We need a six-axis painting robot arm that runs along a floor track and sprays wooden window frames hanging from an overhead conveyor. The buyer is an integrator who fits each one into a single joinery's booth, so every floor and conveyor is a bit different. Expect 30 a year. They can sell it if parts and labour stay near €55,000.

The frames hang in one plane, 1.8 m from the track's centre line and between 0.9 and 2.3 m above the floor, in loads up to 3.8 m long. We spray the near face and the upright edges, so the gun has to get round the sides. Gun and holder may weigh 6 kg together, on an ISO 9409-1-50-4-M6 flange. It should travel at 1 m/s. The track gets a strip of floor 6.5 m by 1.2 m (the arm may swing out over it), and the floor can be 20 mm out of level. Keep the whole machine under 2,000 kg. There is 400 V three-phase at 6 kW. Paint is water-based only, so no explosion protection, but overspray gets everywhere and the outside must be quick to clean. The fitters have a forklift with 80 x 40 mm tines and no crane, and they want very little wiring left to do on site.

We have a normal machine builder's shop: sheet metal, welding, turning, milling, a gantry router, gear cutting, grinding, printing and a paint line. Foundries, a forge, moulders, extruders, heat treaters and the usual drive and bearing dealers are all within reach.

The designer's answer:

**Where the wrist has to go**

Spraying an edge means the gun points along the track, so the wrist centre must reach the plane of the frames, 1.8 m out, at any height from 0.9 to 2.3 m. The middle of that band is 1.6 m. If the arm stands straight on a carriage deck 390 mm high, its shoulder is at about 860 mm and the upper corner is √(1,590² + 1,440²) = 2.15 m away, which the arm described below would reach only when almost straight. I put a pedestal under it instead. The shoulder comes to 1,685 mm, 210 mm ahead of the waist.

The upper arm is 1,050 mm and the forearm 1,120 mm, with a 115 mm offset at the elbow. The worst place is the bottom, because the upper arm stops at level. There the elbow is 1,260 mm out and the wrist 785 mm lower, so it reaches 1,260 + √(1,126² − 785²) = 2,067 mm. At 2.3 m height it reaches about 2,280 mm.

For the ends of a 3.8 m load the wrist centre stands about 0.66 m past the frame, so the wrist needs 5.1 m along the track. The carriage travels 4,360 mm and the waist swings the arm for the rest.

**A track that stays clean and level**

Rails on top of two beams would be easy to mount, but they would lie face up under the overspray. I put size 45 profile rails on the beams' inner faces, under bent sheet covers that reach 6 mm past the rails and 12 mm past the rack. The carriage hangs down between the beams. The energy chain lies in a trough beside them.

The beams are 80 x 250 x 8 mm steel tube. If one beam took all 720 kg of carriage and arm midway between feet 1,630 mm apart, it would sag 7,060 × 1,630³ / (48 × 210,000 × 35.8 × 10⁶) = 0.08 mm. A 16 mm wall would add about 360 kg and break the mass limit.

A single 5.2 m weldment needs a very long mill. I split each side into three welded modules of 1,718 mm. Each lies on the router once, while its rail seat, its pads and, on one side of the track, the rack seat are milled together. Dowelled splice plates join them; ties and braces are screwed across. M20 studs level the frame, with 6 mm of travel up and 35 mm down.

For the drive, a 40 mm ball screw over 4.4 m whips at about 400 rpm, while 1 m/s on a 40 mm lead needs 1,500. I use a module 3 rack and a 63-tooth pinion behind a 35:1 gearbox and a 3 kW servo. At 1 m/s the motor turns at 3,540 rpm, over its rated 3,000, so its top speed has to be written into the order. Reaching that speed in 0.4 s takes 720 × 2.5 = 1.8 kN; the drive gives 3.2 kN continuously and 7 kN at peak. Two hydraulic buffers of 600 J, one above the other, end the travel on each side. Carriage and arm bring 360 J at 1 m/s, and at peak the motor pushes on with 7,000 N × 0.034 m of stroke = 238 J, which would already fill a single buffer. The motor's rotor, about 2.7 kg of steel 70 mm across, adds ½ × 0.0017 × 371² = 117 J. That makes 715 J of 1,200 J, and the rest covers brake and gearbox. A longer buffer would have lengthened the track; a second one doesn't.

**Carriage and pedestal**

Both are mostly laser-cut plate, welded. The carriage is then milled where the guide blocks and the pedestal sit. The welded pedestal isn't milled: a matched spacer or shim at each bolt takes up the welding error, which saves a large set-up on every machine.

**Carrying the weight at the elbow, not at the wrist**

I estimate 38 kg for the upper arm, 45 kg for elbow and forearm, and 17 kg for wrist and drive tubes. Stretched out level with the payload, the shoulder holds (38 × 0.53 + 45 × 1.1 + 17 × 1.65 + 6 × 2.5) × 9.81 ≈ 1,100 N m. A 9.5 N m servo through a 4:1 spur pair and a 36.75:1 hollow cycloidal reducer gives 1,150 N m rated and 2,900 N m peak.

That leaves little to spare for the wrist. Its three motors with gearboxes weigh 9.6 kg. Out at the wrist they would add 9.6 × 9.81 × 1.12 = 105 N m at the shoulder. Doing without drive tubes would win much of that back, but the motors would thicken the arm just where it has to get round a frame. So they sit beside the elbow and drive three nested steel tubes through toothed belts.

The waist uses the same joint as the shoulder, so 30 machines a year share 60 sets. Bringing about 200 kg m² to 110°/s in 0.4 s takes 960 N m. The elbow needs about (45 × 0.05 + 17 × 0.6 + 6 × 1.45) × 9.81 = 207 N m against 390 N m rated.

With the payload's centre 320 mm from the bend axis, bend takes 19 N m of its rated 28. The wrist's side offset puts the payload, and about 3 kg of head, 120 mm beside the roll axis. The load about that axis is √((6 × 0.32)² + (9 × 0.12)²) × 9.81 = 22 N m, but the roll drive also holds bend's reaction: up to √2 × 22 = 31 N m. Behind a 25:1 gearbox its motor would give only 28 N m. Behind 35:1 it gives 39 N m, with 40 N m at peak, and turns at 257°/s instead of 360. Bend and tool roll get the same gearbox, so that only one kind is bought, and keep their torque limits. Tool roll has 10 N m, enough for 6 kg hanging 170 mm off its axis.

In the wrist, mitre gears turn the corners. Two gear boxes stand side by side, which costs the 120 mm offset; the forearm's nose is 112 mm across. The gears are case-hardened, with selected shims to set the mesh.

**Castings, tubes and stops**

Base, turret, upper arm and elbow housing carry bores, lugs and cable rooms in several directions. At 30 a year a sand-casting pattern pays and a die doesn't. Base and turret are iron; the two that move furthest are aluminium A356. The forearm is welded from 100 and 80 mm aluminium tube with turned ends. Wrist housings are turned or milled from 6061.

Steel blocks with polyurethane buffers end the shoulder and elbow travel. A 30 mm steel pin in a sleeve does it at the waist.

**Cables, hoses and cloth**

The arm's motor cables run through the hollow reducers and otherwise under the cloth, where nothing sprays them. A free length of 745 mm, looped in the base, takes the waist's twist. Paint and air hoses wear out, so they run outside the castings, in clips. Washable stretch covers go over the arm and are held by straps.

**Building and servicing**

The track is levelled first, then racks, rails and covers go on. The carriage is built on the bench and run on from the end, which is why the end plates are bolted. The track drive drops in through the deck, and a jack screw pushes it into mesh. The pedestal is bolted on and wired in the shop, and stays on the carriage for transport. The energy chain is unscrewed from its trough and tied onto the track, which is levelled again on site. The arm is built, wired and tested on a stand. It has fork pockets on its base and two plugs for its motors, so the fitters lift it onto the pedestal whole. Lubricators feed each guide block and the pinion.

**Check against the brief**

- Frames at 1.8 m, from 0.9 to 2.3 m high: met, 2.07 m at the worst height.
- Load length 3.8 m: met, with the load centred on the travel. The wrist needs 5.12 m and the carriage gives 4.36 m, so the waist swings it 0.38 m further at each end. That takes √(1.8² + 0.38²) = 1.84 m of the 2.07 m reach.
- Payload 6 kg: to be tested. Elbow, bend and tool roll have margin, and roll holds 31 N m of its rated 39 in its worst pose. The shoulder has only about 4% of its rated torque in hand when stretched level, on estimated masses. The machine's pieces came out 12% above my group estimate, so before release this sum must be repeated with the arm's real piece masses, cables, hoses and covers included. Above 1,150 N m the arm must get lighter, or the shoulder's motor and reducer bigger.
- Flange: met, ISO 9409-1-50-4-M6.
- Track speed 1 m/s: not shown yet. It takes 3,540 rpm, and the motor's purchase text names only the rated 3,000. The supplier must confirm that motor and gearbox may run that fast, or the ratio must come down.
- Floor strip: met, 5.26 x 1.08 m on the floor, and about 5.6 m long with the chain bracket, which passes the track's end.
- Mass: met. My group estimate is 1,570 kg and the pieces add up to 1,760 kg.
- Floor 20 mm out: met, 41 mm of adjustment.
- 6 kW supply: to be tested. Track, waist, shoulder and elbow at rated load and full speed together would take 8.4 kW, so the programs must not ask for that. The controller caps the machine's total draw at 6 kW, which slows some moves.
- Forklift: met for the arm's pockets, 102 x 56 mm clear at the tightest place. Balance on the forks is to be tested, and so is lifting the track and pedestal, which have no pockets. The pedestal rides on the track, with the carriage at the middle; the track's beams stand 98 mm off the floor, so the tines fit under them. Without the arm's 350 kg that load is about 1,410 kg, which the fitters' truck must be able to carry. Track and arm must be lashed to the forks, the arm with its upper arm upright and its forearm level, pointing along the tines and away from the truck. Upper arm, forearm and wrist then pull with 38 × 0.21 + 45 × 0.26 + 17 × 0.81 = 33 kg m. The turret's ear with the shoulder's reducer and motor, about 60 kg, adds 60 × 0.18 = 11 kg m. Together they shift the arm's balance by 44 / 350 = 0.13 m; the pockets reach 0.19 m.
- Little wiring on site: met. Chain cables, track motor, junction box and hoses are connected in the shop, and only the arm is parted for transport. The fitters push in the arm's two plugs and five at the cabinet, and connect two earth leads, the gun's two hoses, the supply of paint and air, the cabinet's 400 V feed and the booth door's switch.
- Cleaning: to be tested. The covers come off for washing, but track, pedestal and wrist are wiped by hand.
- €55,000: not costed. Parts and labour must be priced before release. The shared main joints, short track modules, unmilled pedestal and sand castings serve it.

Weak spots I accept: the machine must never spray flammable paint or cleaner. The turret's thick stop lug relies on chills to cast sound, so the first casting must be cut open there. Painting programs must keep roll and tool roll together within one turn to spare the hoses. Some sheet edges are deburred by hand.

To the buyer: please tell me what the fitters' forklift carries. If it's less than 1.4 t, the pedestal must travel by itself, and then needs pockets of its own and more plugs. Track and carriage still weigh 1,410 − 200 = 1,210 kg, so a truck that carries less than that can't lift them in one piece. The carriage would then have to travel apart from the track as well, and the track's own lift be worked out.

design.py (build123d, millimetres) builds the pieces and their assembly, and ends with product, the parts list, where each made piece names the folder of its shop programs. Its other words: bodies: what moves as one, the first standing still; joins: how the copies of a body hold; joints: a tree, each at 0 in the pose drawn; stops: copies that meet at the end of a range; couples: gears, screws, belts and cables; order: each copy with the way it comes from, and how far; show: about six seconds of the product at work; stands: false if it is held, hung or bolted down; mounted: what a wall, door or bench holds; slings: cloth or cord fast to two bodies; yearly: how many are made in a year; spec: the ratings, loads, sizes and flows of such a product; drives: what moves each axis; tools: tool points with their payload; harnesses: wires and cables with their ends, holds and runs, cut to length; tolerances: datums, sizes and fits that matter, by piece. Part 1 of 6:

FILE: design.py
"""Six-axis window-painting robot on a pedestal, running on a two-beam floor track."""
import math
from bisect import bisect
from functools import cache
from itertools import accumulate

from build123d import *


class Sizes:
    """A set of named sizes."""

    def __init__(self, **sizes):
        vars(self).update(sizes)


# Floor track: y runs along it, the work hangs on the -x side
TRACK_LENGTH, TRACK_MID = 5200, -1670
TRAVEL, OVERTRAVEL = (-3850, 510), 20
BEAM_X, BEAM_TOP, BEAM_W, BEAM_H, BEAM_WALL = 340, 348, 80, 250, 8
SPAN, BEAM_Z = 2 * BEAM_X - BEAM_W, BEAM_TOP - BEAM_H / 2
TIE_W, TIE_H, TIE_WALL, TIE_TOP, TIE_PITCH, TIES = 100, 50, 6, 164, 1250, 5
BRACE, BRACE_ANGLE, TIE_Z = 25, 54, TIE_TOP - TIE_H / 2
PLATE, THICK_PLATE, THIN_PLATE, FACED_PLATE = 20, 25, 12, 22  # a faced plate is milled from a thick one after welding
# Each side is three bolted modules. A module lies on the router on its outer wall, with all its seats and pads toward the spindle
MODULES, MODULE_GAP = 3, 3
MODULE_STEP = (TRACK_LENGTH - 2 * PLATE + MODULE_GAP) / MODULES
BEAM_LENGTH, CAP_BOLTS = MODULE_STEP - MODULE_GAP, [(0, -80), (0, 80)]  # the end plates come off, so that the carriage runs on and off whole
FOOT_X, FOOT_YS, FOOT_W, STUD_TOP = 240, (-2370, -740, 740, 2370), 150, 122
GUIDE_T, GUIDE_LIP, GUIDE_H, GUIDE_LOW, GUIDE_LENGTH = 16, 5, 70, 222, 1626  # seat and shoulder are milled from 25 flat on the welded module
GUIDE_FACE = SPAN / 2 - GUIDE_T
# Pads, milled in one plane with the rail's seat, take the ties, the braces and the splice plates
TIE_PAD = Sizes(length=160, high=TIE_H, screw=12, holes=[(-67, 0), (67, 0)], dowel=0)
BRACE_PAD = Sizes(length=60, high=TIE_H, screw=10, holes=[(0, 13.5)], dowel=0)
SPLICE_PAD = Sizes(length=80, high=30, screw=12, holes=[(-26, 0), (26, 0)], dowel=10)
SPLICE_SPAN, SPLICE_RISE, SPLICE_DOWEL, TIE_LENGTH = 92, 200, 35, 2 * (GUIDE_FACE - THIN_PLATE)
BRACE_LENGTH, BRACE_REACH = TIE_LENGTH / math.cos(math.radians(BRACE_ANGLE)), TIE_LENGTH / 2 * math.tan(math.radians(BRACE_ANGLE))
RAIL_Z, RAIL_W, RAIL_H, RAIL_PITCH, RAIL_HOLES, RAIL_SEAT = 262, 45, 38, 105, 48, 21  # size 45 profile rail
RAIL_LENGTH = RAIL_HOLES * RAIL_PITCH
GUIDE_STEP = RAIL_LENGTH / MODULES
BLOCK_H, BLOCK_W, BLOCK_L, BLOCK_HOLES, BLOCK_Y = 70, 86, 139, 60, 200
LEDGE_W, LEDGE_H, LEDGE_SEAT, LEDGE_LOW, LEDGE_LENGTH = 38, 30, 20, 166, 838
RACK, RACK_MODULE, RACK_TEETH, RACKS, RACK_HOLE, RACK_HOLE_PITCH, RACK_SEAT = 29, 3, 91, 2 * MODULES, 10, 125, 20
RACK_STEP = RACK_TEETH * RACK_MODULE * math.pi
RACK_LENGTH, RACK_BACK, RACK_Z = RACK_STEP - 0.8, GUIDE_FACE - 3, LEDGE_LOW + LEDGE_SEAT  # the rack lies under the rail and the cover
TRACK_TEETH, TRACK_RATIO, TRACK_SHAFT, TRACK_FACE, TRACK_HUB, TRACK_RECESS = 63, 35, 40, 32, 68, 6
PINION_R, PINION_LOW = TRACK_TEETH * RACK_MODULE / 2, RACK_Z - 1
DRIVE_X, DRIVE_Z, DRIVE_W, DRIVE_L, DRIVE_SCREWS = RACK_BACK - RACK + RACK_MODULE - PINION_R, 282, 148, 260, (70, 235)
BEARER_W, BEARER_H, DRIVE_TAIL, JACK_GAP, JACK_SCREW, DRIVE_BACK_OFF = 35, 30, 145, 35, 70, 23  # backed off, the pinion lifts out past rail and cover
FELT_TEETH, FELT_FACE, FELT_BORE = 18, 30, 12  # a felt pinion greases the track pinion, and that the rack
FELT_CENTRES, FELT_DROP = RACK_MODULE * (TRACK_TEETH + FELT_TEETH) / 2, DRIVE_Z - PLATE - RACK_Z - FELT_FACE
COVER_T, COVER_LENGTH, COVER_SCREW_Z, COVER_PITCH = 2, MODULE_STEP - 1, -28, 750
COVER_LINE = [(41, -44), (41, 1), (-82, 1), (-99, -16), (-99, -40)]
BUFFER_ZS, BUFFER_LENGTH, SWITCH_X, SWITCH_Y = (300, 245), 123, 150, 320  # two buffers at each end share the blow
CAM_LENGTH, CAM_PAST, SWITCH_GAP, SWITCH_LENGTH = 60, 8, 2.5, 60  # a switch trips past the travel and stays tripped through the buffer's stroke
BLOCK_SHIM, HANGER_T, HANGER_LOW, TRACK_EARTH = 2, 18, 212, (-260, -80)

# Energy chain, 70 x 200, and its trough
CHAIN_X, CHAIN_W, CHAIN_H, CHAIN_PITCH, CHAIN_R, CHAIN_BEND_Y, CHAIN_END_Y = 570, 200, 70, 67, 215, -1720, 440
CHAIN_SAG = [(-1350, 415), (-880, 325), (-380, 330), (300, 520)]
CHAIN_SCREWS, CHAIN_FOOT, CHAIN_PAD = [(-70, 20), (70, 20)], 5, 8
TROUGH_W, TROUGH_H, TROUGH_LENGTH, TROUGH_END = 250, 80, 2450, 900
TROUGH_T, ANCHOR_HOLE, ANCHOR_SINK = 3, 8, 12  # for 6 mm countersunk concrete screws, flush under the chain

# Carriage and pedestal
DECK_W, DECK_FRONT, DECK_REAR, DECK_TOP = 670, -280, 340, 390
DECK_LOW, WELL_LOW, WELL_X, WELL_Y = DECK_TOP - FACED_PLATE, 200, GUIDE_FACE - BLOCK_H - BLOCK_SHIM, 265
HANGER_W, SHELF_T, SHELF_W, SHELF_DEPTH, LUBRICATOR_X, LUBRICATOR_Y, LUBRICATOR_FOOT = 130, 8, 480, 80, 64, 325, 42
SHELF_RIB, SHELF_RIB_X = 40, 185
RIB, RIB_H, CABLE_Z, GREASE_Z, GROMMET = 120, 155, 335, 220, 12
FOOT_PLATE, PEDESTAL_BOLTS = (640, 520), [(x, y) for x in (-285, 285) for y in (-220, -70, 70, 220)]
FOOT_SPACER, BASE_SHIM = 20, 1  # nothing is milled on the welded pedestal: a spacer or shim at every bolt is matched to the gap there
PEDESTAL_W, PEDESTAL_D, PEDESTAL_LOW, PEDESTAL_TOP = 490, 450, DECK_TOP + FOOT_SPACER + THICK_PLATE, 1215
WALL_H, HAND_HOLE, HAND_HOLE_ZS = PEDESTAL_TOP - BASE_SHIM - THICK_PLATE - PEDESTAL_LOW, 240, (680, 1010)
FACE_CLAMP, FACE_EARTH, FILM_H = (-25, 845), (90, 560), 700
GUSSET, GUSSET_Y = (70, 200), 150
BRACKET_T, BRACKET_Y, BRACKET_X, BRACKET_BOLTS = 6, 330, (130, 680), [(x, 290) for x in (160, 235, 310)]
BRACKET_TOP = CHAIN_SAG[-1][1] - CHAIN_H / 2
TRAY_DEPTH, TRAY_CLAMPS = 430, [(CHAIN_X, 520), (370, 720)]  # the bracket's top carries the supply round from the chain
CLAMP_ARM, CLAMP_ARM_L, CLAMP_ARM_END, SUPPLY_ARM_Z = 25, 245, 12, 535
BOX_W, BOX_H, BOX_DEPTH, BOX_Y, BOX_Z, BOX_T, BOX_BOLTS = 380, 345, 129, -25, 957, 1.5, (300, 260)
DOOR_DEPTH, GLAND_UP, GLAND_OUT = 20, 60, 60
DOOR_FOAM, DOOR_SQUEEZE = 6, 2
DOOR_SEAL = BOX_DEPTH + DOOR_DEPTH - BOX_T - DOOR_FOAM
BOARD, BOARD_HOLES, BOARD_LIFT = (100, 70), (90, 60), 10
VALVE_Z, VALVE_X, VALVE_W, VALVE_DEPTH = 1035, 120, 250, 115
AIR_X, PAINT_X, TRIGGER_X, VALVE_OUT, VALVE_SCREWS = -95, 15, 95, 70, (25, 90)

# Arm base, measured from the pedestal's top
BASE_FLANGE, BASE_T, NECK, NECK_H, CUP, BASE_ROOM, BASE_ROOM_H = (560, 390), 35, 340, 222, 296, 290, 138
SNOUT_W, SNOUT_Y, SNOUT_H, SOCKET_X, SOCKET_Z = 260, -230, 180, 80, 95
SOCKET_HOLES, SOCKET_CUTOUT, SOCKET_FLANGE, SOCKET_BODY = (32, 103), (35, 82), (43, 113), (43, 93)  # size 16B housing
HOOD_H, HOOD_ENTRY, HOOD_GLAND = 76, 45, 28
PLATE_SCREWS = [(x, z) for x in (-112, 0, 112) for z in (36, 162)]
BASE_BOLTS, BASE_DOWELS = [(x, y) for x in (-215, 215) for y in (-165, -55, 55, 165)], [(-165, 165), (165, -165)]
BASE_SPOT, BASE_SPOT_DEPTH = 30, 2  # under each of the base's screws
FORK_X, FORK_Z, FORK, FORK_WALL, FORK_LENGTH, FORK_PAD = 210, 67, (140, 80), 6, 380, (215, 110)
BASE_COVER, BASE_COVER_T, BASE_RECESS, BASE_COVER_CIRCLE = 330, 2, 7, 314  # shuts the harness in
STOCK, DRAFT = 3, 1.5
EDGE_BREAK = 0.3  # on the cut edges that a hand meets

# Axes, and their angles as drawn
TURRET_LOW, TURRET_TOP, TURRET_R = 1445, 1515, 170
SHOULDER_OUT, SHOULDER_Z, UPPER_ARM, FOREARM = 210, 1685, 1050, 1120
ELBOW_RISE, FOREARM_SIDE, WRIST_OFFSET, FLANGE_OUT = 115, -15, 120, 105
WAIST_ANGLE, ARM_ANGLE, ELBOW_ANGLE, BEND_ANGLE = 170, 56, 131, 73
WAIST_RANGE, ARM_RANGE, ELBOW_RANGE, BEND_RANGE = (30, 330), (0, 150), (20, 160), 135

# Servo motors with brake and multi-turn encoder
MAIN_MOTOR = Sizes(frame=130, pilot=110, circle=145, screw=8, flange=12, shaft=22, out=55, key=6, stator=150, brake=50, encoder=45, axial=False)
ELBOW_MOTOR = Sizes(frame=100, pilot=95, circle=115, screw=6, flange=10, shaft=19, out=45, key=6, stator=130, brake=45, encoder=40, axial=False)
WRIST_MOTOR = Sizes(frame=60, pilot=50, circle=70, screw=5, flange=8, shaft=14, out=22, key=5, stator=70, brake=35, encoder=30, axial=True)
# Planetary gearboxes
TRACK_GEARBOX = Sizes(d=130, flange=142, body=125, length=185, pilot=130, lip=12, circle=165, screw=10, shaft=TRACK_SHAFT, collar=50, shoulder=DRIVE_Z - PINION_LOW - TRACK_HUB, out=90, key=12, centre=16, ratio=TRACK_RATIO, motor=MAIN_MOTOR)
WRIST_GEARBOX = Sizes(d=70, flange=0, body=78, length=105, pilot=52, lip=5, circle=62, screw=5, shaft=16, collar=20, shoulder=14, out=40, key=5, centre=0, ratio=35, motor=WRIST_MOTOR)
# Hollow cycloidal reducers, each behind a spur pair cut from 42CrMo4 at 300 HB
MAIN_JOINT = Sizes(flange=250, thick=30, circle=232, screw=10, tapped=22, dowel=10, pilot=210, length=70, carrier=180, out_circle=150, out_screw=12, sleeve=90, bore=64, cable_way=46, journal=60, inlet=-79, outlet=-105, module=2, wheel=88, pinion=22, face=20, hub=38, wall=70, ratio=36.75, motor=MAIN_MOTOR)
ELBOW_JOINT = Sizes(flange=222, thick=26, circle=204, screw=8, tapped=21, dowel=8, pilot=184, length=62, carrier=156, out_circle=126, out_screw=10, sleeve=76, bore=50, cable_way=38, journal=45, inlet=-75, outlet=-75, module=1.5, wheel=88, pinion=24, face=16, hub=31, wall=60, ratio=32.54, motor=ELBOW_MOTOR)
PILOT_DEPTH, GEAR_GAP, CARRIER_RECESS, OUT_WALL, SEAL_SEAT, TUBE_PRESS = 12, 16, 5, 20, 80, 0.06
SEAL_W, SEAL_DEPTH, SEAL_LEAD, SEAL_SHOULDER, TUBE_OUT, TUBE_LEAD = 8, 10, 1, 70, 16, (2, 3)  # the cable tube ends in a cone that opens the seal's lip
GREASE_WAY, OUTLET = 7.5, Sizes(thread=12, pitch=1.5, tapped=12, depth=11)  # the grease leaves through the link on the reducer's output, by a hole too small for the locating pin
EAR, EAR_R, SHOULDER_MOTOR_ANGLE, ELBOW_MOTOR_ANGLE = MAIN_JOINT.wall / 2, 134, -130, 160
DOWEL_ANGLE, DOWEL_SHANK, DOWEL_HEAD, DOWEL_PRESS, DOWEL_PLAY, OUT_THREAD = 75, 15, 12, 0.025, 0.04, 27  # the pin's shank is r6 in a reamed H7 hole
BUSH_WALL, BUSH_SEAT, BUSH_RIM = 2, 14, 4
BARB = Sizes(high=0.4, back=11.5, lead=2, room=0.2, groove=3)  # a ring barb on each bush snaps into a groove in its cable tube
SPIGOT_PLAY = 0.04  # the reducers' spigots are h7
# End stops. At shoulder and elbow a steel block with a buffer on each end stands between two blocks on the upper arm.
SHOULDER_STOP = Sizes(r=143, high=55, lean=21, lug=92, screw=12, sink=15, pitch=32, tapped=27, pad=40, pad_length=30, pad_z=32.5, stud=8, angle=200, zero=165)
ELBOW_STOP = Sizes(r=135, high=45, lean=16, lug=74, screw=10, sink=10, pitch=21, tapped=22, pad=30, pad_length=15, pad_z=28.5, stud=6, angle=-94, zero=-60)
STOP_W, STOP_PAST = 30, 2
WAIST_STOP_R, STOP_LUG, STOP_PIN, STOP_SEAT, STOP_PRESS, STOP_SLEEVE, STOP_H = 204, 232, 30, 45, 0.04, 54, 40
# Reamed holes that line up for a gauge pin: the waist square to the track, the upper arm upright, the forearm level, the wrist straight
ZERO_PIN, WAIST_ZERO, ZERO_POSE = 8, (-34, -176), 90
WRIST_PIN, ROLL_ZERO, BEND_ZERO, TOOL_ZERO = 4, (46, 0), (-43.5, 0), (-22, 0)

# Upper arm: x along it, z outward along the shoulder axis
ARM_IN, ARM_MID, ARM_OUT, HUB_R, ARM_WALL, HUB_OPENING, HUB_SCREWS = 100, 160, 216, 122, 9, 180, 206
ARM_ROWS = [(0, 100, 52), (140, 96, 52), (330, 76, 50), (560, 64, 48), (780, 66, 48), (930, 82, 50), (1050, 86, 50)]  # x, half width, half depth
ARM_LUGS = [(x, stop, stop.angle + end + side * (2 * stop.lean + STOP_PAST)) for x, stop, ends in ((0, SHOULDER_STOP, ARM_RANGE), (UPPER_ARM, ELBOW_STOP, ELBOW_RANGE)) for side, end in zip((-1, 1), ends)]
ELBOW_SEAT = ARM_IN + CARRIER_RECESS - ELBOW_JOINT.length
ARM_POST, ARM_EARTH, HUB_CLIP, OUTPUT_TURN = 78, (0, -52), 70, 15

# Elbow housing, wrist drive and forearm: z along the forearm
BARREL, BARREL_HALF, BARREL_BORE, SPIGOT, ROOT_FLANGE, ROOT_CIRCLE, REAR_CIRCLE = 110, 130, 56, 70, 140, 122, 90
BELT_CENTRES, BELT_ANGLES, BELT_STEP, BELT_W, BELT_PITCH, BELT_SET = 110, (-71, -26, 19), 34, 20, 5, 0.8
BIG_TEETH, SMALL_TEETH, PULLEY_L, PULLEY_GAP, BELT_BACK, MOTOR_PULLEY_HUB = 60, 30, 33, 14, 12, 4
CLAMP_HUB = Sizes(length=10, wall=16, slit=2.5, cut=1, screw=5, seat=11, sink=11)  # on the front of each tube pulley
SLIP, END_ROOM = 0.02, 2  # the play of what slides on by hand, and how far a tube's rear end may lie off its place either way
DRIVE_T, GEARBOX_SINK, GEARBOX_BOSS, POST_OUT, POST, POST_LENGTH, GUARD_H = 12, 5, 82, (-22, -160), 30, 400, 126
DRIVE_PLATE = [(-67, 72), (-67, -30), (-42, -188), (72, -157), (158, -80), (158, 96)]
GUARD, GUARD_SCREWS = [(-78, 42), (14, -171), (147, -64), (147, 87)], [(-45, -75), (20, 71.5), (120, -99)]
# Three nested tubes, each welded between turned ends whose journals are ground afterwards: tube, wall, its two seams, the pulley's journal and its length in the pulley
TUBES = [Sizes(d=45, wall=2.5, start=-115, end=FOREARM - 146, journal=40, hub=20), Sizes(d=35, wall=3, start=-92, end=FOREARM - 75, journal=25, hub=21),
         Sizes(d=22, wall=2.5, start=-68, end=FOREARM - 65, journal=12, hub=21)]
TUBE_SPIGOT, NUT_RECESS, NUT_WASHER, NUT_THREAD, BEND_BORES = 8, 10, 2, 17, (13.5, 19)
REAR_BEARING, SNAP_RING = -139, Sizes(groove=38.5, outside=43, t=1.5)  # the roll tube's rear bearing floats in the drive plate
WAVE_SPRINGS = [Sizes(outside=46.6, inside=39.2, t=1.2, high=3, free=4.7, newtons=180), Sizes(outside=31.6, inside=26.4, t=0.8, high=2, free=3.2, newtons=100)]
SHAFT_END, GEAR_KEY, HUB_END = 18.5, 27.5, 36  # from a small mitre gear's apex
ROOT_TUBE, NOSE_TUBE, FORE_WALL, TAPER_AT, TAPER_L, NOSE_AT = 100, 80, 5, 560, 70, FOREARM - 94
BOSS_D, BOSS_L, HOSE_BOSSES = 16, 20, [(ROOT_TUBE, 400, 13), (NOSE_TUBE, 850, 40)]  # tube, place along the forearm and angle round it
# DIN 6885 keys; the hollow roll journal has the wall only for the bend journal's key
TUBE_KEY, STUB_KEY, MITRE_KEY = Sizes(width=8, height=7, length=16, seat=4), Sizes(width=4, height=4, length=16, seat=2.5), Sizes(width=5, height=5, length=14, seat=3)
PULLEY_KEYS = [TUBE_KEY, TUBE_KEY, STUB_KEY]

# Wrist: two mitre boxes side by side
BIG_MITRE, SMALL_MITRE = Sizes(module=3, teeth=22, face=10), Sizes(module=3, teeth=14, face=7.5)
MITRE_PLAY = 0.02  # taken off each tooth; the pairs are run in with lapping paste
MESH_SHIM, HUB_SHIM = 0.5, 1  # behind each big and small mitre gear, chosen on assembly for 0.04 of backlash
CASE_R, CASE_REAR, CASE_SIDE, PORT, PORT_CIRCLE = 50, 52, 46, 74, 87
CARTRIDGE_L, BEND_FLANGE_TOP, NOSE_FLANGE, NOSE_CIRCLE = 37, 13, 112, 99
HEAD_D, HEAD_REAR, HEAD_FRONT, HEAD_IN, HEAD_OUT, HEAD_BORE, HEAD_CIRCLE, CAP_BORE, CAP_CIRCLE = 104, 62, 45, 42, 36, 56, 72, 52, 63
GUN_SEAT, GUN_LENGTH = 260, 150
FLANGE_PIN, FLANGE_PIN_HOLE = 12, 7  # the dowel is shut in between two blind holes

# Stretch cover. Rows: height, rear and front, outer and inner crown, widest line, lean of the inner crown
CLOTH, CLOTH_FULL, CLOTH_STEP, CLOTH_PANELS, HOOD_BANDS = 1.5, 3, 16, 6, 8
STRAP, HEM_BRIDGE, HEM_STRAP, POST_STRAP = 20, 13, (-188, 160), 160
FOLD_FAN, FOLDS_IN_FAN, FOLDS_ALONG, FOLD_TWIST, FOLD_DEPTH, FOLDS_END = (400, 1630), 28, 6, 420, 6, 2720
CLOTH_LOW, SLEEVE_LOW, SLEEVE_TOP, CLOTH_TOP, HEM_T = TURRET_TOP, 2000, 2420, 2935, 6
CLOTH_ROWS = [(*r, 160, 0) for r in [
    (CLOTH_LOW, -196, 258, 240, -315), (1530, -196, 258, 240, -315), (1570, -190, 305, 255, -325), (1680, -190, 378, 270, -335), (1790, -190, 436, 264, -335), (1845, -170, 465, 258, -325), (1880, 70, 486, 255, -290),
    (1930, 235, 525, 250, -40), (SLEEVE_LOW, 298, 594, 248, 60), (2150, 395, 728, 245, 109), (2300, 493, 851, 248, 75), (SLEEVE_TOP, 552, 938, 255, 50), (2540, 530, 1014, 268, 50)]]
HOOD_ROWS = [(2300, 493, 851, 248, -170, 160, 200), (SLEEVE_TOP, 552, 938, 255, -240, 160, 220), (2540, 535, 1008, 268, -320, 160, 220), (2670, 478, 1090, 268, -330, 160, 110), (2720, 510, 1128, 262, -325, 160, 80),
             (2780, 581, 1115, 240, -290, 140, 70), (2825, 660, 1070, 200, -250, 70, 50), (2868, 810, 1035, 100, -180, 0, 0), (2890, 878, 1014, 70, -110, 7, 0), (2908, 900, 1005, 60, -75, 7, 0), (CLOTH_TOP, 915, 999, 55, -45, 7, 0)]
SLEEVE_FROM = 180
SLEEVE_LINE = [(ROOT_TUBE / 2 + CLOTH, SLEEVE_FROM + STRAP), (68, 330), (68, 450), (63, 620), (50, 760), (48, 900), (NOSE_FLANGE / 2 + CLOTH, NOSE_AT - 22)]

# Standard parts
PITCH = {3: 0.5, 4: 0.7, 5: 0.8, 6: 1, 8: 1.25, 10: 1.5, 12: 1.75, 16: 2, 20: 2.5}
CORE = {3: 2.5, 4: 3.3, 5: 4.2, 6: 5, 8: 6.8, 10: 8.5, 12: 10.2, 16: 14, 20: 17.5}
CLEAR = {3: 3.4, 4: 4.5, 5: 5.5, 6: 6.6, 8: 9, 10: 11, 12: 13.5, 16: 17.5, 20: 22}
CAP_HEAD = {3: 5.5, 4: 7, 5: 8.5, 6: 10, 8: 13, 10: 16, 12: 18, 16: 24}
HEX_KEY = {3: 2.5, 4: 3, 5: 4, 6: 5, 8: 6, 10: 8, 12: 10, 16: 14}
BEARINGS = {"6810": (50, 65, 7), "6808": (40, 52, 7), "16005": (25, 47, 8), "6201": (12, 32, 10), "6002": (15, 32, 9), "6902": (15, 28, 7), "6202": (15, 35, 11)}
ON, UNDER = (Align.CENTER, Align.CENTER, Align.MIN), (Align.CENTER, Align.CENTER, Align.MAX)
CUT = Mode.SUBTRACT
X, Y, Z = Vector(1, 0, 0), Vector(0, 1, 0), Vector(0, 0, 1)


def at(x, y, z, up=Z, along=None):
    """A place whose z points along up."""
    return Plane((x, y, z), x_dir=along or (Y if abs(up.X) > 0.9 else X), z_dir=up).location


def polar(r, angle):
    return r * math.cos(math.radians(angle)), r * math.sin(math.radians(angle))


def circle_of(d, count, start=0.0):
    return [polar(d / 2, start + 360 * k / count) for k in range(count)]


def row(pitch, count):
    return [pitch * (k - (count - 1) / 2) for k in range(count)]


def corners(w, h):
    return [(x, y) for x in row(w, 2) for y in row(h, 2)]


def spots(points, z, up=Z, frame=Pos()):
    return [frame * at(x, y, z, up) for x, y in points]


class Turned(BasePartObject):
    """A body of revolution about z from (diameter, z) corners; a third figure chamfers that corner."""

    def __init__(self, *outline, mode=Mode.ADD):
        points = []
        for k, (d, z, *edge) in enumerate(outline):
            here = Vector(d / 2, 0, z)
            beside = [Vector(n[0] / 2, 0, n[1]) for n in (outline[k - 1], outline[(k + 1) % len(outline)])]
            points += [here + (n - here).normalized() * edge[0] for n in beside] if edge else [here]
        super().__init__(Solid.revolve(Face(Wire.make_polygon(points)), 360, Axis.Z), mode=mode)


class Bore(Turned):
    """A flat-ended hole from the work face downward, with a lead-in if it takes a fit."""

    def __init__(self, d, depth, lead=0.0, above=0.0):
        mouth = [(d + 2 * lead, 0), (d, -lead)] if lead else [(d, above)]
        super().__init__((0, above), *mouth, (d, -depth), (0, -depth), mode=CUT)


class Tapped(Turned):
    """A blind thread, with its core hole and the drill's point."""

    def __init__(self, d, depth):
        floor = depth + 3 * PITCH[d]
        super().__init__((0, 0), (d, 0), (d, -depth), (CORE[d], -depth), (CORE[d], -floor), (0, -floor - 0.3 * CORE[d]), mode=CUT)


class Keyway(Box):
    """A hub's keyway on the +x side of its bore."""

    def __init__(self, bore, width):
        super().__init__(keyway_reach(bore, width), width, 400, align=(Align.MIN, Align.CENTER, Align.CENTER), mode=CUT)


def keyway_reach(bore, width):
    return bore / 2 + {4: 1.8, 5: 2.3, 6: 2.8, 8: 3.3, 12: 3.3}[width]  # DIN 6885


def box_section(w, h, wall):
    with BuildSketch() as section:
        RectangleRounded(w, h, 2 * wall)
        RectangleRounded(w - 2 * wall, h - 2 * wall, wall, mode=CUT)
    return section.sketch


def folded(line, t, r):
    """The section of a sheet bent along a centre line, with inside radius r."""
    points = [Vector(p) for p in line]
    ways = [(b - a).normalized() for a, b in zip(points, points[1:])]
    pairs = list(zip([ways[0], *ways], [*ways, ways[-1]]))
    shifts = [Z.cross(a + b) * (t / 2 / (1 + a.dot(b))) for a, b in pairs]
    with BuildSketch() as section:
        Polygon(*[p - s for p, s in zip(points, shifts)], *[p + s for p, s in zip(points, shifts)][::-1], align=None)
        for p, s, (a, b) in list(zip(points, shifts, pairs))[1:-1]:
            inward = s * math.copysign(1, a.cross(b).Z)
            fillet(section.vertices().sort_by_distance(p + inward)[0], r)
            fillet(section.vertices().sort_by_distance(p - inward)[0], r + t)
    return section.sketch


def square_edges(part):
    """The edges at which two faces meet at 60 degrees or more."""
    normals = {}
    for face in part.faces():
        for edge in face.edges():
            normals.setdefault(edge, []).append(face.normal_at(edge @ 0.5))
    return [edge for edge, sides in normals.items() if sides[0].dot(sides[-1]) < 0.5]


def break_edges(part, size):
    """Chamfers all that laser or saw have cut so far; with no size, the blank stays as it is cut."""
    if size:
        chamfer(square_edges(part), size)


def tooth_angle(module, teeth, r, backlash):
    """Half the angle that a 20 degree involute tooth fills at radius r, in radians."""
    pitch_r, involute = module * teeth / 2, lambda a: math.tan(a) - a
    base_r = pitch_r * math.cos(math.radians(20))
    return (math.pi * module / 2 - backlash) / (2 * pitch_r) + involute(math.radians(20)) - involute(math.acos(min(1, base_r / r)))


def spur_outline(module, teeth, backlash=0.1):
    pitch_r = module * teeth / 2
    root, tip = pitch_r - 1.25 * module, pitch_r + module
    foot = max(root, pitch_r * math.cos(math.radians(20)))
    spot = lambda r, side, tooth=0: polar(r, 360 * tooth / teeth + side * math.degrees(tooth_angle(module, teeth, r, backlash)))
    with BuildLine() as tooth:
        for side in (-1, 1):
            ThreePointArc(spot(foot, side), spot((foot + tip) / 2, side), spot(tip, side))
            if foot > root:
                Line(spot(root, side), spot(foot, side))
        Line(spot(tip, -1), spot(tip, 1))
        Line(spot(root, 1), spot(root, -1, 1))
    return Face(Wire([edge.rotate(Axis.Z, 360 * k / teeth) for k in range(teeth) for edge in tooth.edges()]))


def drafted(outline, low, parting, high):
    """An outline drawn both ways from the parting, as a sand mould leaves it."""
    with BuildPart() as block:
        extrude(Pos(0, 0, parting) * outline, high - parting, taper=DRAFT)
        extrude(-(Pos(0, 0, parting) * outline).face(), parting - low, taper=DRAFT)
    return block.part


# ---------------------------------------------------------------- track

RACK_HOLES, RACK_DOWELS = row(RACK_HOLE_PITCH, 7), row(5 * RACK_HOLE_PITCH, 2)
END_BOLTS = [(side * BEAM_X + x, y) for side in (-1, 1) for x, y in CAP_BOLTS]
TROUGH_ANCHORS = [(x, y) for x in row(120, 2) for y in row(780, 4)]
COVER_HOLE_YS = row(COVER_PITCH, 3)


def make_beam():
    with BuildPart() as beam:
        extrude(Plane.XZ * box_section(BEAM_W, BEAM_H, BEAM_WALL), BEAM_LENGTH / 2, both=True)
        with Locations([at(BEAM_W / 2, y, BEAM_H / 2 + COVER_SCREW_Z, X) for y in COVER_HOLE_YS]):
            Bore(6, BEAM_WALL)
    return beam.part


def make_beam_cap():
    with BuildPart() as cap:
        with BuildSketch():
            RectangleRounded(BEAM_W, BEAM_H, 2 * BEAM_WALL)
        extrude(amount=PLATE)
        with Locations(spots(CAP_BOLTS, PLATE)):
            Bore(16, PLATE)
    return cap.part


def make_cross_tie():
    with BuildPart() as tie:
        extrude(Plane.YZ * box_section(TIE_W, TIE_H, TIE_WALL), TIE_LENGTH / 2, both=True)
        with Locations(at(0, 0, -TIE_H / 2, -Z)):
            Bore(5, TIE_WALL)  # vent
    return tie.part


def make_brace():
    with BuildPart() as brace:
        Box(2 * BRACE_LENGTH, BRACE, BRACE)
        Box(TIE_LENGTH, 2 * BRACE_LENGTH, 2 * BRACE, rotation=(0, 0, -BRACE_ANGLE), mode=Mode.INTERSECT)
    return brace.part


def seat_pad(pad):
    with BuildPart() as block:
        Box(pad.length, pad.high, GUIDE_T, align=UNDER)
        with Locations(pad.holes):
            Bore(pad.screw, GUIDE_T)
        if pad.dowel:
            Bore(pad.dowel, GUIDE_T)
    return block.part


def pad_flange(pad):
    with BuildPart() as flange:
        Box(pad.length, pad.high, THIN_PLATE, align=ON)
        with Locations(spots(pad.holes, THIN_PLATE)):
            Bore(CLEAR[pad.screw], THIN_PLATE)
    return flange.part


def make_tie_pad():
    return seat_pad(TIE_PAD)


def make_brace_pad():
    return seat_pad(BRACE_PAD)


def make_splice_pad():
    return seat_pad(SPLICE_PAD)


def make_tie_flange():
    """Both flanges of a welded tie are milled to the span of the rails' seats."""
    return pad_flange(TIE_PAD)


def make_brace_flange():
    """A brace is swung within the play of its holes until it lies snug, so it needs no milling."""
    return pad_flange(BRACE_PAD)


def make_splice_plate():
    """Holds two modules' seats in one plane; it is reamed with its pads while a straightedge lies on both rail shoulders."""
    with BuildPart() as plate:
        Box(SPLICE_SPAN + SPLICE_PAD.length, SPLICE_PAD.high, PLATE, align=ON)
        with Locations([(x, 0, PLATE) for x in row(SPLICE_SPAN, 2)]):
            Bore(SPLICE_PAD.dowel, PLATE)
            with Locations(SPLICE_PAD.holes):
                Bore(CLEAR[SPLICE_PAD.screw], PLATE)
    return plate.part


def make_guide_bar():
    """x points down; the rail lies on z = 0 and stands on the shoulder."""
    with BuildPart() as bar:
        with Locations((RAIL_Z - GUIDE_LOW, 0, -GUIDE_T)):
            Box(GUIDE_H, GUIDE_LENGTH, GUIDE_T + GUIDE_LIP, align=(Align.MAX, Align.CENTER, Align.MIN))
        with Locations((RAIL_W / 2, 0)):
            Box(GUIDE_H, GUIDE_STEP, GUIDE_LIP, align=(Align.MAX, Align.CENTER, Align.MIN), mode=CUT)
        with Locations([(0, y) for y in row(RAIL_PITCH, RAIL_HOLES // MODULES)]):
            Bore(12, GUIDE_T)
    return bar.part


def make_rack_ledge():
    """The racks lie on z = 0, with their backs against the shoulder at x = 0."""
    with BuildPart() as ledge:
        with Locations((SPAN / 2 - RACK_BACK, 0, -LEDGE_SEAT)):
            Box(LEDGE_W, LEDGE_LENGTH, LEDGE_H, align=(Align.MAX, Align.CENTER, Align.MIN))
        Box(RACK, RACK_STEP, RACK, align=(Align.MAX, Align.CENTER, Align.MIN), mode=CUT)
        with Locations([(-RACK_HOLE, y) for y in RACK_HOLES + RACK_DOWELS]):
            Bore(8, LEDGE_SEAT)
    return ledge.part


def make_rack():
    pitch, line, slope = RACK_MODULE * math.pi, RACK_MODULE - RACK, math.tan(math.radians(20))
    gap = [(line + depth, side * (pitch / 4 + 0.05 - depth * slope)) for depth, side in ((-RACK_MODULE, -1), (1.25 * RACK_MODULE, -1), (1.25 * RACK_MODULE, 1), (-RACK_MODULE, 1))]
    with BuildPart() as rack:
        with BuildSketch():
            Rectangle(RACK, RACK_LENGTH, align=(Align.MAX, Align.CENTER))
            with Locations([(0, y) for y in row(pitch, RACK_TEETH + 1)]):
                Polygon(*gap, align=None, mode=CUT)
        extrude(amount=RACK)
        with Locations([(-RACK_HOLE, y, RACK) for y in RACK_HOLES]):
            Bore(CLEAR[8], RACK)
            Bore(15, RACK - RACK_SEAT)
        with Locations([(-RACK_HOLE, y, RACK) for y in RACK_DOWELS]):
            Bore(8, RACK)  # reamed with the ledge, once a counter-rack has set the pitch across the joints
    return rack.part


def make_end_plate(edge=EDGE_BREAK):
    with BuildPart() as plate:
        with BuildSketch():
            RectangleRounded(SPAN + 2 * BEAM_W, BEAM_H, 2 * BEAM_WALL)
        extrude(amount=PLATE)
        break_edges(plate, edge)
        with Locations([(0, z - BEAM_Z, PLATE) for z in BUFFER_ZS]):
            Bore(20, PLATE)
        with Locations((*TRACK_EARTH, PLATE)):
            Bore(6, PLATE)
        with Locations(spots(END_BOLTS, PLATE)):
            Bore(CLEAR[16], PLATE)
    return plate.part


def make_foot():
    with BuildPart() as foot:
        with BuildSketch():
            with Locations(((BEAM_X + BEAM_W / 2 - FOOT_X - 40) / 2, 0)):
                RectangleRounded(BEAM_X + BEAM_W / 2 - FOOT_X + 40, FOOT_W, 12)
            Circle(CLEAR[20] / 2, mode=CUT)
        extrude(amount=PLATE)
    return foot.part


def make_anchor_plate():
    with BuildPart() as plate:
        with BuildSketch():
            RectangleRounded(120, 280, 12)
            with Locations((0, -105), (0, 105)):
                Circle(CLEAR[20] / 2, mode=CUT)  # M20 floor anchors
        extrude(amount=THICK_PLATE)
        with Locations((0, 0, THICK_PLATE)):
            Bore(20, THICK_PLATE)
    return plate.part


def make_limit_cam():
    with BuildPart() as cam:
        with BuildSketch():
            RectangleRounded(50, CAM_LENGTH, 4)
        extrude(amount=THIN_PLATE)
    return cam.part


def make_guide_cover(edge=EDGE_BREAK):
    with BuildPart() as cover:
        extrude(Plane.XZ * folded(COVER_LINE, COVER_T, COVER_T), COVER_LENGTH / 2, both=True)
        break_edges(cover, edge)
        with Locations([at(BEAM_W / 2 + COVER_T, y, COVER_SCREW_Z, X) for y in COVER_HOLE_YS]):
            Bore(7.5, COVER_T)
    return cover.part


def make_chain_trough(edge=EDGE_BREAK):
    half, floor = TROUGH_W / 2, TROUGH_T / 2
    with BuildPart() as trough:
        extrude(Plane.XZ * folded([(-half, TROUGH_H), (-half, floor), (half, floor), (half, TROUGH_H)], TROUGH_T, TROUGH_T), TROUGH_LENGTH / 2 - 1, both=True)
        break_edges(trough, edge)
        with Locations(spots(TROUGH_ANCHORS, TROUGH_T)):
            CounterSinkHole(ANCHOR_HOLE / 2, ANCHOR_SINK / 2, TROUGH_T, 90)
    return trough.part


def make_chain_pad():
    with BuildPart() as pad:
        with BuildSketch():
            with Locations((0, CHAIN_SCREWS[0][1])):
                RectangleRounded(CHAIN_W - 34, 50, 4)
        extrude(amount=CHAIN_PAD)
        with Locations(spots(CHAIN_SCREWS, CHAIN_PAD)):
            Bore(6, CHAIN_PAD)
    return pad.part


# ---------------------------------------------------------------- carriage and pedestal

def make_deck(edge=EDGE_BREAK):
    with BuildPart() as deck:
        with BuildSketch():
            with Locations((0, (DECK_FRONT + DECK_REAR) / 2)):
                RectangleRounded(DECK_W, DECK_REAR - DECK_FRONT, 10)
            with Locations((DRIVE_X + DRIVE_W / 2 + 3, 0)):
                RectangleRounded(300, DRIVE_L + 6, 12, align=(Align.MAX, Align.CENTER), mode=CUT)  # the track drive goes in from above
        extrude(amount=FACED_PLATE)
        break_edges(deck, edge)
        with Locations(spots(PEDESTAL_BOLTS, FACED_PLATE)):
            Bore(20, FACED_PLATE)
        with Locations(spots(BRACKET_BOLTS, FACED_PLATE)):
            Bore(10, FACED_PLATE)
    return deck.part


def hanger_blank():
    with BuildPart() as blank:
        with Locations((0, DECK_LOW - RAIL_Z, HANGER_T)):
            Box(HANGER_W, DECK_LOW - HANGER_LOW, THICK_PLATE, align=(Align.CENTER, Align.MAX, Align.MAX))
    return blank.part


def make_block_hanger():
    """Its seat is milled from the lower end, with the welded carriage lying on its deck; the shoulder rests on the guide block."""
    with BuildPart() as hanger:
        add(hanger_blank())
        with Locations((0, BLOCK_W / 2)):
            Box(HANGER_W, DECK_LOW - HANGER_LOW, THICK_PLATE, align=(Align.CENTER, Align.MAX, Align.MAX), mode=CUT)
        with Locations(spots(corners(BLOCK_HOLES, BLOCK_HOLES), HANGER_T)):
            Bore(CLEAR[10], HANGER_T)
    return hanger.part


def make_block_shim():
    """Matched at the bench to the measured span of the rails."""
    with BuildPart() as shim:
        with BuildSketch():
            RectangleRounded(BLOCK_W, 96, 4)
            with Locations(corners(BLOCK_HOLES, BLOCK_HOLES)):
                Circle(CLEAR[10] / 2, mode=CUT)
        extrude(amount=BLOCK_SHIM)
    return shim.part


def make_buffer_rib():
    """Backs the cross plate where the two buffers strike."""
    with BuildPart() as rib:
        with BuildSketch():
            Polygon((12, 0), (RIB, 0), (RIB, 20), (20, RIB_H), (0, RIB_H), (0, 12), align=None)
        extrude(amount=THIN_PLATE)
    return rib.part


GROMMET_HOLES = [(x, CABLE_Z - WELL_LOW) for x in (-SWITCH_X, SWITCH_X)]


def make_cross_plate(edge=EDGE_BREAK):
    with BuildPart() as plate:
        with BuildSketch():
            Rectangle(2 * WELL_X - 4, DECK_LOW - WELL_LOW, align=(Align.CENTER, Align.MIN))
        extrude(amount=THIN_PLATE)
        break_edges(plate, edge)
        with Locations(spots(GROMMET_HOLES, THIN_PLATE)):
            Bore(GROMMET, THIN_PLATE)  # switch cable
    return plate.part


def make_shelf(edge=EDGE_BREAK):
    root = WELL_Y + THIN_PLATE
    with BuildPart() as shelf:
        with BuildSketch() as outline:
            Rectangle(SHELF_W, SHELF_DEPTH, align=(Align.CENTER, Align.MIN))
            fillet(outline.vertices().group_by(Axis.Y)[-1], 10)
        extrude(amount=SHELF_T)
        break_edges(shelf, edge)
        with Locations([(x, SWITCH_Y - root, SHELF_T) for x in (-SWITCH_X, SWITCH_X)]):
            Bore(12.5, SHELF_T)
        with Locations([(x, LUBRICATOR_Y - root, SHELF_T) for x in (-LUBRICATOR_X, LUBRICATOR_X)]):
            Bore(10, SHELF_T)
    return shelf.part


def make_shelf_rib():
    """Stands on a shelf against its cross plate."""
    high = DECK_LOW - WELL_LOW - SHELF_T
    with BuildPart() as rib:
        with BuildSketch():
            Polygon((8, 0), (SHELF_RIB, 0), (SHELF_RIB, 20), (10, high), (0, high), (0, 8), align=None)
        extrude(amount=SHELF_T)
    return rib.part


def make_drive_bearer():
    """Ties the hangers across the carriage and carries the track drive; the pair is welded in while screwed to a jig plate."""
    with BuildPart() as bearer:
        Box(2 * WELL_X, BEARER_W, BEARER_H, align=UNDER)
        with Locations([(DRIVE_X + x, 0) for x in row(DRIVE_SCREWS[0], 2)]):
            Bore(10, BEARER_H)
    return bearer.part


def make_jack_bar():
    """Its screw pushes the drive into mesh."""
    with BuildPart() as bar:
        Box(PLATE, DRIVE_L, PLATE, align=(Align.MAX, Align.CENTER, Align.CENTER))
        with Locations(at(0, 0, 0, X)):
            Bore(10, PLATE)
    return bar.part


def make_drive_plate():
    with BuildPart() as plate:
        with BuildSketch():
            with Locations((DRIVE_W / 2, 0)):
                RectangleRounded(DRIVE_W / 2 + DRIVE_TAIL, DRIVE_L, 10, align=(Align.MAX, Align.CENTER))
        extrude(amount=PLATE)
        with Locations((-FELT_CENTRES, 0, PLATE)):
            Bore(10, PLATE)  # the felt pinion's hollow axle from below, its lubricator from above
        with Locations((0, 0, PLATE)):
            Bore(TRACK_GEARBOX.pilot, PLATE, 0.5)
        with Locations(spots(circle_of(TRACK_GEARBOX.circle, 4, 45), PLATE)):
            Bore(CLEAR[10], PLATE)
        with Locations(spots(corners(*DRIVE_SCREWS), PLATE)):
            Bore(12, PLATE)  # wide holes set the mesh
    return plate.part


def make_pedestal_foot(edge=EDGE_BREAK):
    with BuildPart() as foot:
        with BuildSketch():
            RectangleRounded(*FOOT_PLATE, 15)
            RectangleRounded(PEDESTAL_W - 2 * THIN_PLATE - 4, 300, 20, mode=CUT)
        extrude(amount=THICK_PLATE)
        break_edges(foot, edge)
        with Locations(spots(PEDESTAL_BOLTS, THICK_PLATE)):
            Bore(CLEAR[20], THICK_PLATE)
    return foot.part


def make_foot_spacer():
    """Faced on assembly, so that the pedestal's top is level and no bolt draws the foot down."""
    with BuildPart() as spacer:
        Turned((CLEAR[20], 0, 0.5), (58, 0, 1), (58, FOOT_SPACER, 1), (CLEAR[20], FOOT_SPACER, 0.5))
    return spacer.part


FACE_SCREWS = [(VALVE_X + x, VALVE_Z - 28 - PEDESTAL_LOW) for x in VALVE_SCREWS] + [(FACE_EARTH[0], FACE_EARTH[1] - PEDESTAL_LOW)]
FACE_POST = (FACE_CLAMP[0], FACE_CLAMP[1] - PEDESTAL_LOW)


def make_pedestal_face(edge=EDGE_BREAK):
    with BuildPart() as face:
        with BuildSketch():
            Rectangle(PEDESTAL_W, WALL_H, align=(Align.CENTER, Align.MIN))
            with Locations([(0, z - PEDESTAL_LOW) for z in HAND_HOLE_ZS]):
                Circle(HAND_HOLE / 2, mode=CUT)
        extrude(amount=THIN_PLATE)
        break_edges(face, edge)
        with Locations(spots(FACE_SCREWS, THIN_PLATE)):
            Bore(6, THIN_PLATE)
        with Locations((*FACE_POST, THIN_PLATE)):
            Bore(8, THIN_PLATE)
    return face.part


def make_pedestal_side():
    with BuildPart() as side:
        Box(PEDESTAL_D - 2 * THIN_PLATE, WALL_H, THIN_PLATE, align=(Align.CENTER, Align.MIN, Align.MIN))
        with Locations([(BOX_Y + x, BOX_Z - PEDESTAL_LOW + y, THIN_PLATE) for x, y in corners(*BOX_BOLTS)]):
            Bore(8, THIN_PLATE)
    return side.part


def make_gusset():
    with BuildPart() as gusset:
        with BuildSketch():
            Polygon((12, 0), (GUSSET[0], 0), (GUSSET[0], 20), (15, GUSSET[1]), (0, GUSSET[1]), (0, 12), align=None)
        extrude(amount=THIN_PLATE)
    return gusset.part


def make_pedestal_top(edge=EDGE_BREAK):
    with BuildPart() as top:
        with BuildSketch():
            RectangleRounded(PEDESTAL_W + 30, PEDESTAL_D + 40, 10)
            Circle(HAND_HOLE / 2, mode=CUT)
        extrude(amount=THICK_PLATE)
        break_edges(top, edge)
        with Locations(spots(BASE_BOLTS, THICK_PLATE)):
            Bore(16, THICK_PLATE)
        with Locations(spots(BASE_DOWELS, THICK_PLATE)):
            Bore(12, THICK_PLATE)
    return top.part


def make_base_shim():
    """Chosen with a straightedge and feelers, so that all eight lie in one plane."""
    with BuildPart() as shim:
        with BuildSketch():
            RectangleRounded(70, 56, 4)
            Circle(CLEAR[16] / 2, mode=CUT)
        extrude(amount=BASE_SHIM)
    return shim.part


ARM_CLAMP = at(0, CLAMP_ARM / 2, CLAMP_ARM_L - CLAMP_ARM_END, Y)


def make_clamp_arm():
    """Stands out from a wall of the pedestal and carries a cable clamp."""
    with BuildPart() as arm:
        Box(CLAMP_ARM, CLAMP_ARM, CLAMP_ARM_L, align=ON)
        with Locations(ARM_CLAMP):
            Bore(8, CLAMP_ARM)
    return arm.part


def make_chain_bracket(edge=EDGE_BREAK):
    top, half = BRACKET_TOP - DECK_TOP, BRACKET_T / 2
    with BuildPart() as bracket:
        extrude(Plane.YZ.offset(BRACKET_X[0]) * folded([(-62, half), (0, half), (0, top - half), (TRAY_DEPTH, top - half)], BRACKET_T, 8), BRACKET_X[1] - BRACKET_X[0], dir=X)
        break_edges(bracket, edge)
        with Locations([(x, y - BRACKET_Y, BRACKET_T) for x, y in BRACKET_BOLTS]):
            Bore(CLEAR[10], BRACKET_T)
        with Locations([(CHAIN_X + x, CHAIN_END_Y + y - BRACKET_Y, top) for x, y in CHAIN_SCREWS]):
            Bore(6, BRACKET_T)
        with Locations([(x, y - BRACKET_Y, top) for x, y in TRAY_CLAMPS]):
            Bore(8, BRACKET_T)
    return bracket.part


def make_valve_bracket():
    with BuildPart() as bracket:
        extrude(Plane.YZ * folded([(-VALVE_DEPTH, -1.5), (-1.5, -1.5), (-1.5, -42)], 3, 3), VALVE_W / 2, both=True)
        with Locations([at(x, -3, -28, -Y) for x in VALVE_SCREWS]):
            Bore(CLEAR[6], 3)
        with Locations((PAINT_X, -VALVE_OUT)):
            Bore(34, 3)
        with Locations([(x, -VALVE_OUT + y) for x in (AIR_X, PAINT_X, TRIGGER_X) for y in (-27, 27)]):
            Bore(CLEAR[5], 3)
    return bracket.part


def tray(w, h, depth, t, edge):
    """A sheet with four folded sides and relieved corners, open toward +z."""
    with BuildPart() as pan:
        for plane, across, length in ((Plane.XZ, w, h), (Plane.YZ, h, w)):
            side = (across - t) / 2
            extrude(plane * folded([(-side, depth), (-side, t / 2), (side, t / 2), (side, depth)], t, t), length / 2 - 2 * t - 0.5, both=True)
        break_edges(pan, edge)
    return pan.part

BOX_GLANDS = [at(BOX_W / 2, y, 85, X) for y in (60, 0)] + [at(-BOX_W / 2, -90, 85, -X)]
CONDUIT_ENTRY = at(-BOX_W / 2, GLAND_UP, GLAND_OUT, -X, -Y)
DOOR_SCREWS = [(-150, 0), (150, 0)]


def make_junction_box(edge=EDGE_BREAK):
    with BuildPart() as box:
        add(tray(BOX_W, BOX_H, DOOR_SEAL + DOOR_SQUEEZE, BOX_T, edge))  # the corners are welded shut; the beads are left out
        with Locations(spots(corners(*BOX_BOLTS), BOX_T)):
            Bore(CLEAR[8], BOX_T)
        with Locations(CONDUIT_ENTRY):
            Bore(50.5, BOX_T)
        with Locations(BOX_GLANDS):
            Bore(12.5, BOX_T)
    return box.part


def make_box_door(edge=EDGE_BREAK):
    with BuildPart() as door:
        add(tray(BOX_W + 6, BOX_H + 6, DOOR_DEPTH, BOX_T, edge))
        with Locations(spots(DOOR_SCREWS, BOX_T)):
            Bore(CLEAR[6], BOX_T)
    return door.part


def make_door_gasket():
    with BuildPart() as gasket:
        with BuildSketch():
            Rectangle(BOX_W, BOX_H)
            RectangleRounded(BOX_W - 24, BOX_H - 24, 5, mode=CUT)
        extrude(amount=DOOR_FOAM)
    return gasket.part


def make_mounting_plate():
    with BuildPart() as plate:
        with BuildSketch():
            RectangleRounded(BOX_BOLTS[0] + 30, BOX_BOLTS[1] + 30, 8)
            with Locations(corners(*BOX_BOLTS)):
                Circle(CLEAR[8] / 2, mode=CUT)
        extrude(amount=6)
        with Locations(spots(corners(*BOARD_HOLES), 6)):
            Bore(3, 6)
        with Locations(spots(DOOR_SCREWS, 6)):
            Bore(6, 6)
    return plate.part


def make_carriage_board():
    with BuildPart() as board:
        with BuildSketch():
            Rectangle(*BOARD)
            with Locations(corners(*BOARD_HOLES)):
                Circle(1.6, mode=CUT)
        extrude(amount=1.6)
    return board.part


def make_splash_film():
    with BuildPart() as film:
        extrude(folded([(170, -0.25), (-1.25, -0.25), (-1.25, 60)], 0.5, 1), FILM_H, dir=Z)
    return film.part


# ---------------------------------------------------------------- main joints

def gear_centres(joint):
    return joint.module * (joint.wheel + joint.pinion) / 2


def gear_room(joint):
    """Diameter and depth of the centre gear's room, and the diameter of the pinion's."""
    return joint.module * (joint.wheel + 2) + 8, GEAR_GAP + joint.face + 8, joint.module * (joint.pinion + 2) + 8


def case_screws(joint):
    return [p for k, p in enumerate(circle_of(joint.circle, 16)) if k % 8]


def motor_screws(joint):
    return [(gear_centres(joint) + x, y) for x, y in circle_of(joint.motor.circle, 4, 45)]


def grease_inlet(joint):
    """Into the gear room, on the motor's side."""
    return at(*polar(gear_room(joint)[0] / 2 - 17, joint.inlet), -joint.wall, -Z)


def grease_outlet(joint, rim):
    """Where the grease leaves a link that lies on the reducer's output at z = 0, rim from the axis."""
    return Rot(0, 0, joint.outlet) * at(rim, 0, OUTLET.depth, X)


def output_ways(joint, rim):
    """What is bored from that link for the cable tube, its seal and the grease."""
    core, far = OUTLET.thread - OUTLET.pitch, joint.out_circle / 2 - rim
    with BuildPart() as ways:
        Turned((0, 0), (SEAL_SEAT + 2 * SEAL_LEAD, 0), (SEAL_SEAT, SEAL_LEAD), (SEAL_SEAT, SEAL_DEPTH), (SEAL_SHOULDER, SEAL_DEPTH), (SEAL_SHOULDER, 30), (0, 30))
        with Locations(polar(joint.out_circle / 2, joint.outlet)):
            Turned((0, 0), (GREASE_WAY, 0), (GREASE_WAY, OUTLET.depth - 1), (0, OUTLET.depth - 1 + 0.3 * GREASE_WAY))
        with Locations(grease_outlet(joint, rim)):
            Turned((0, 2), (OUTLET.thread, 2), (OUTLET.thread, -OUTLET.tapped), (core, -OUTLET.tapped), (core, far + 1), (0, far + 1 - 0.3 * core))
    return ways.part


def drive_seat(joint):
    """What is bored from a link for its reducer, spur pair, cable tube and motor; the reducer sits on z = 0."""
    room, depth, pocket = gear_room(joint)
    back = at(gear_centres(joint), 0, -joint.wall, -Z)
    with BuildPart() as block:
        Box(500, 500, joint.wall, align=UNDER)
        Bore(joint.pilot, PILOT_DEPTH + 1, 0.5)
        Bore(room, depth)
        Bore(joint.bore - 4, joint.wall)
        with Locations(case_screws(joint)):
            Tapped(joint.screw, joint.tapped)
        with Locations(back):
            Bore(joint.motor.pilot, 5, 0.5)
            Bore(pocket, joint.wall - PILOT_DEPTH)
        with Locations(spots(motor_screws(joint), -joint.wall, -Z)):
            Tapped(joint.motor.screw, 2 * joint.motor.screw)
        with Locations(grease_inlet(joint)):
            Bore(6, 10)
            Bore(CORE[6], joint.wall - depth)
    with BuildPart() as seat:
        Box(500, 500, joint.wall, align=UNDER)
        add(block.part, mode=CUT)
    return seat.part


def centre_gear(joint):
    with BuildPart() as gear:
        extrude(spur_outline(joint.module, joint.wheel), joint.face, dir=Z)
        with Locations((0, 0, joint.face)):
            Bore(joint.bore, joint.face)
            Bore(joint.sleeve, 3, 0.5)
        with Locations(spots(circle_of(joint.sleeve - 12, 6), 0, -Z)):
            Bore(CLEAR[5], joint.face)
    return gear.part


def motor_pinion(joint):
    length = joint.face + 16
    with BuildPart() as pinion:
        extrude(spur_outline(joint.module, joint.pinion), joint.face + 2, dir=-Z)
        Turned((0, 0), (joint.hub, 0), (joint.hub, -length, 0.5), (0, -length))
        with Locations(at(0, 0, -length, -Z)):
            Bore(joint.motor.shaft, length, 0.5)
        Keyway(joint.motor.shaft, joint.motor.key)
        with Locations(at(-joint.hub / 2, 0, 7 - length, -X)):
            Bore(5, joint.hub / 2)
    return pinion.part


def cable_tube(joint):
    """Keeps the harness off the gears and the grease in; its free end runs in a lip seal."""
    d, inside, floor, end = joint.bore - 4, joint.cable_way, -gear_room(joint)[1], joint.length + TUBE_OUT
    with BuildPart() as tube:
        Turned((inside, -joint.wall, 1.5), (d + TUBE_PRESS, -joint.wall, 0.5), (d + TUBE_PRESS, floor), (d + 6, floor), (d + 6, floor + 2.5), (joint.journal, floor + 2.5),
               (joint.journal, end - TUBE_LEAD[1]), (joint.journal - TUBE_LEAD[0], end), (inside, end, 1))
        with Locations(at(0, 0, -joint.wall, -Z), at(0, 0, end)), Locations((0, 0, BARB.room - BARB.back)):
            Cylinder(inside / 2 + BARB.high + BARB.room, BARB.groove, align=UNDER, mode=CUT)
    return tube.part


def tube_bush(joint):
    """Gives the harness a smooth, rounded mouth at each end of a cable tube."""
    bore, seat, rim = joint.cable_way - 2 * BUSH_WALL, joint.cable_way + TUBE_PRESS, joint.journal - TUBE_LEAD[0]
    tip, crest = joint.cable_way - 2 * BARB.room, joint.cable_way + 2 * BARB.high
    with BuildPart() as bush:
        Turned((bore, -BUSH_SEAT), (tip, -BUSH_SEAT), (crest, BARB.lead - BUSH_SEAT), (crest, -BARB.back), (seat, -BARB.back), (seat, 0), (rim, 0), (rim, BUSH_RIM), (bore, BUSH_RIM))
        fillet(bush.edges().group_by(Axis.Z)[-1].sort_by(SortBy.LENGTH)[0], BUSH_RIM)
    return bush.part
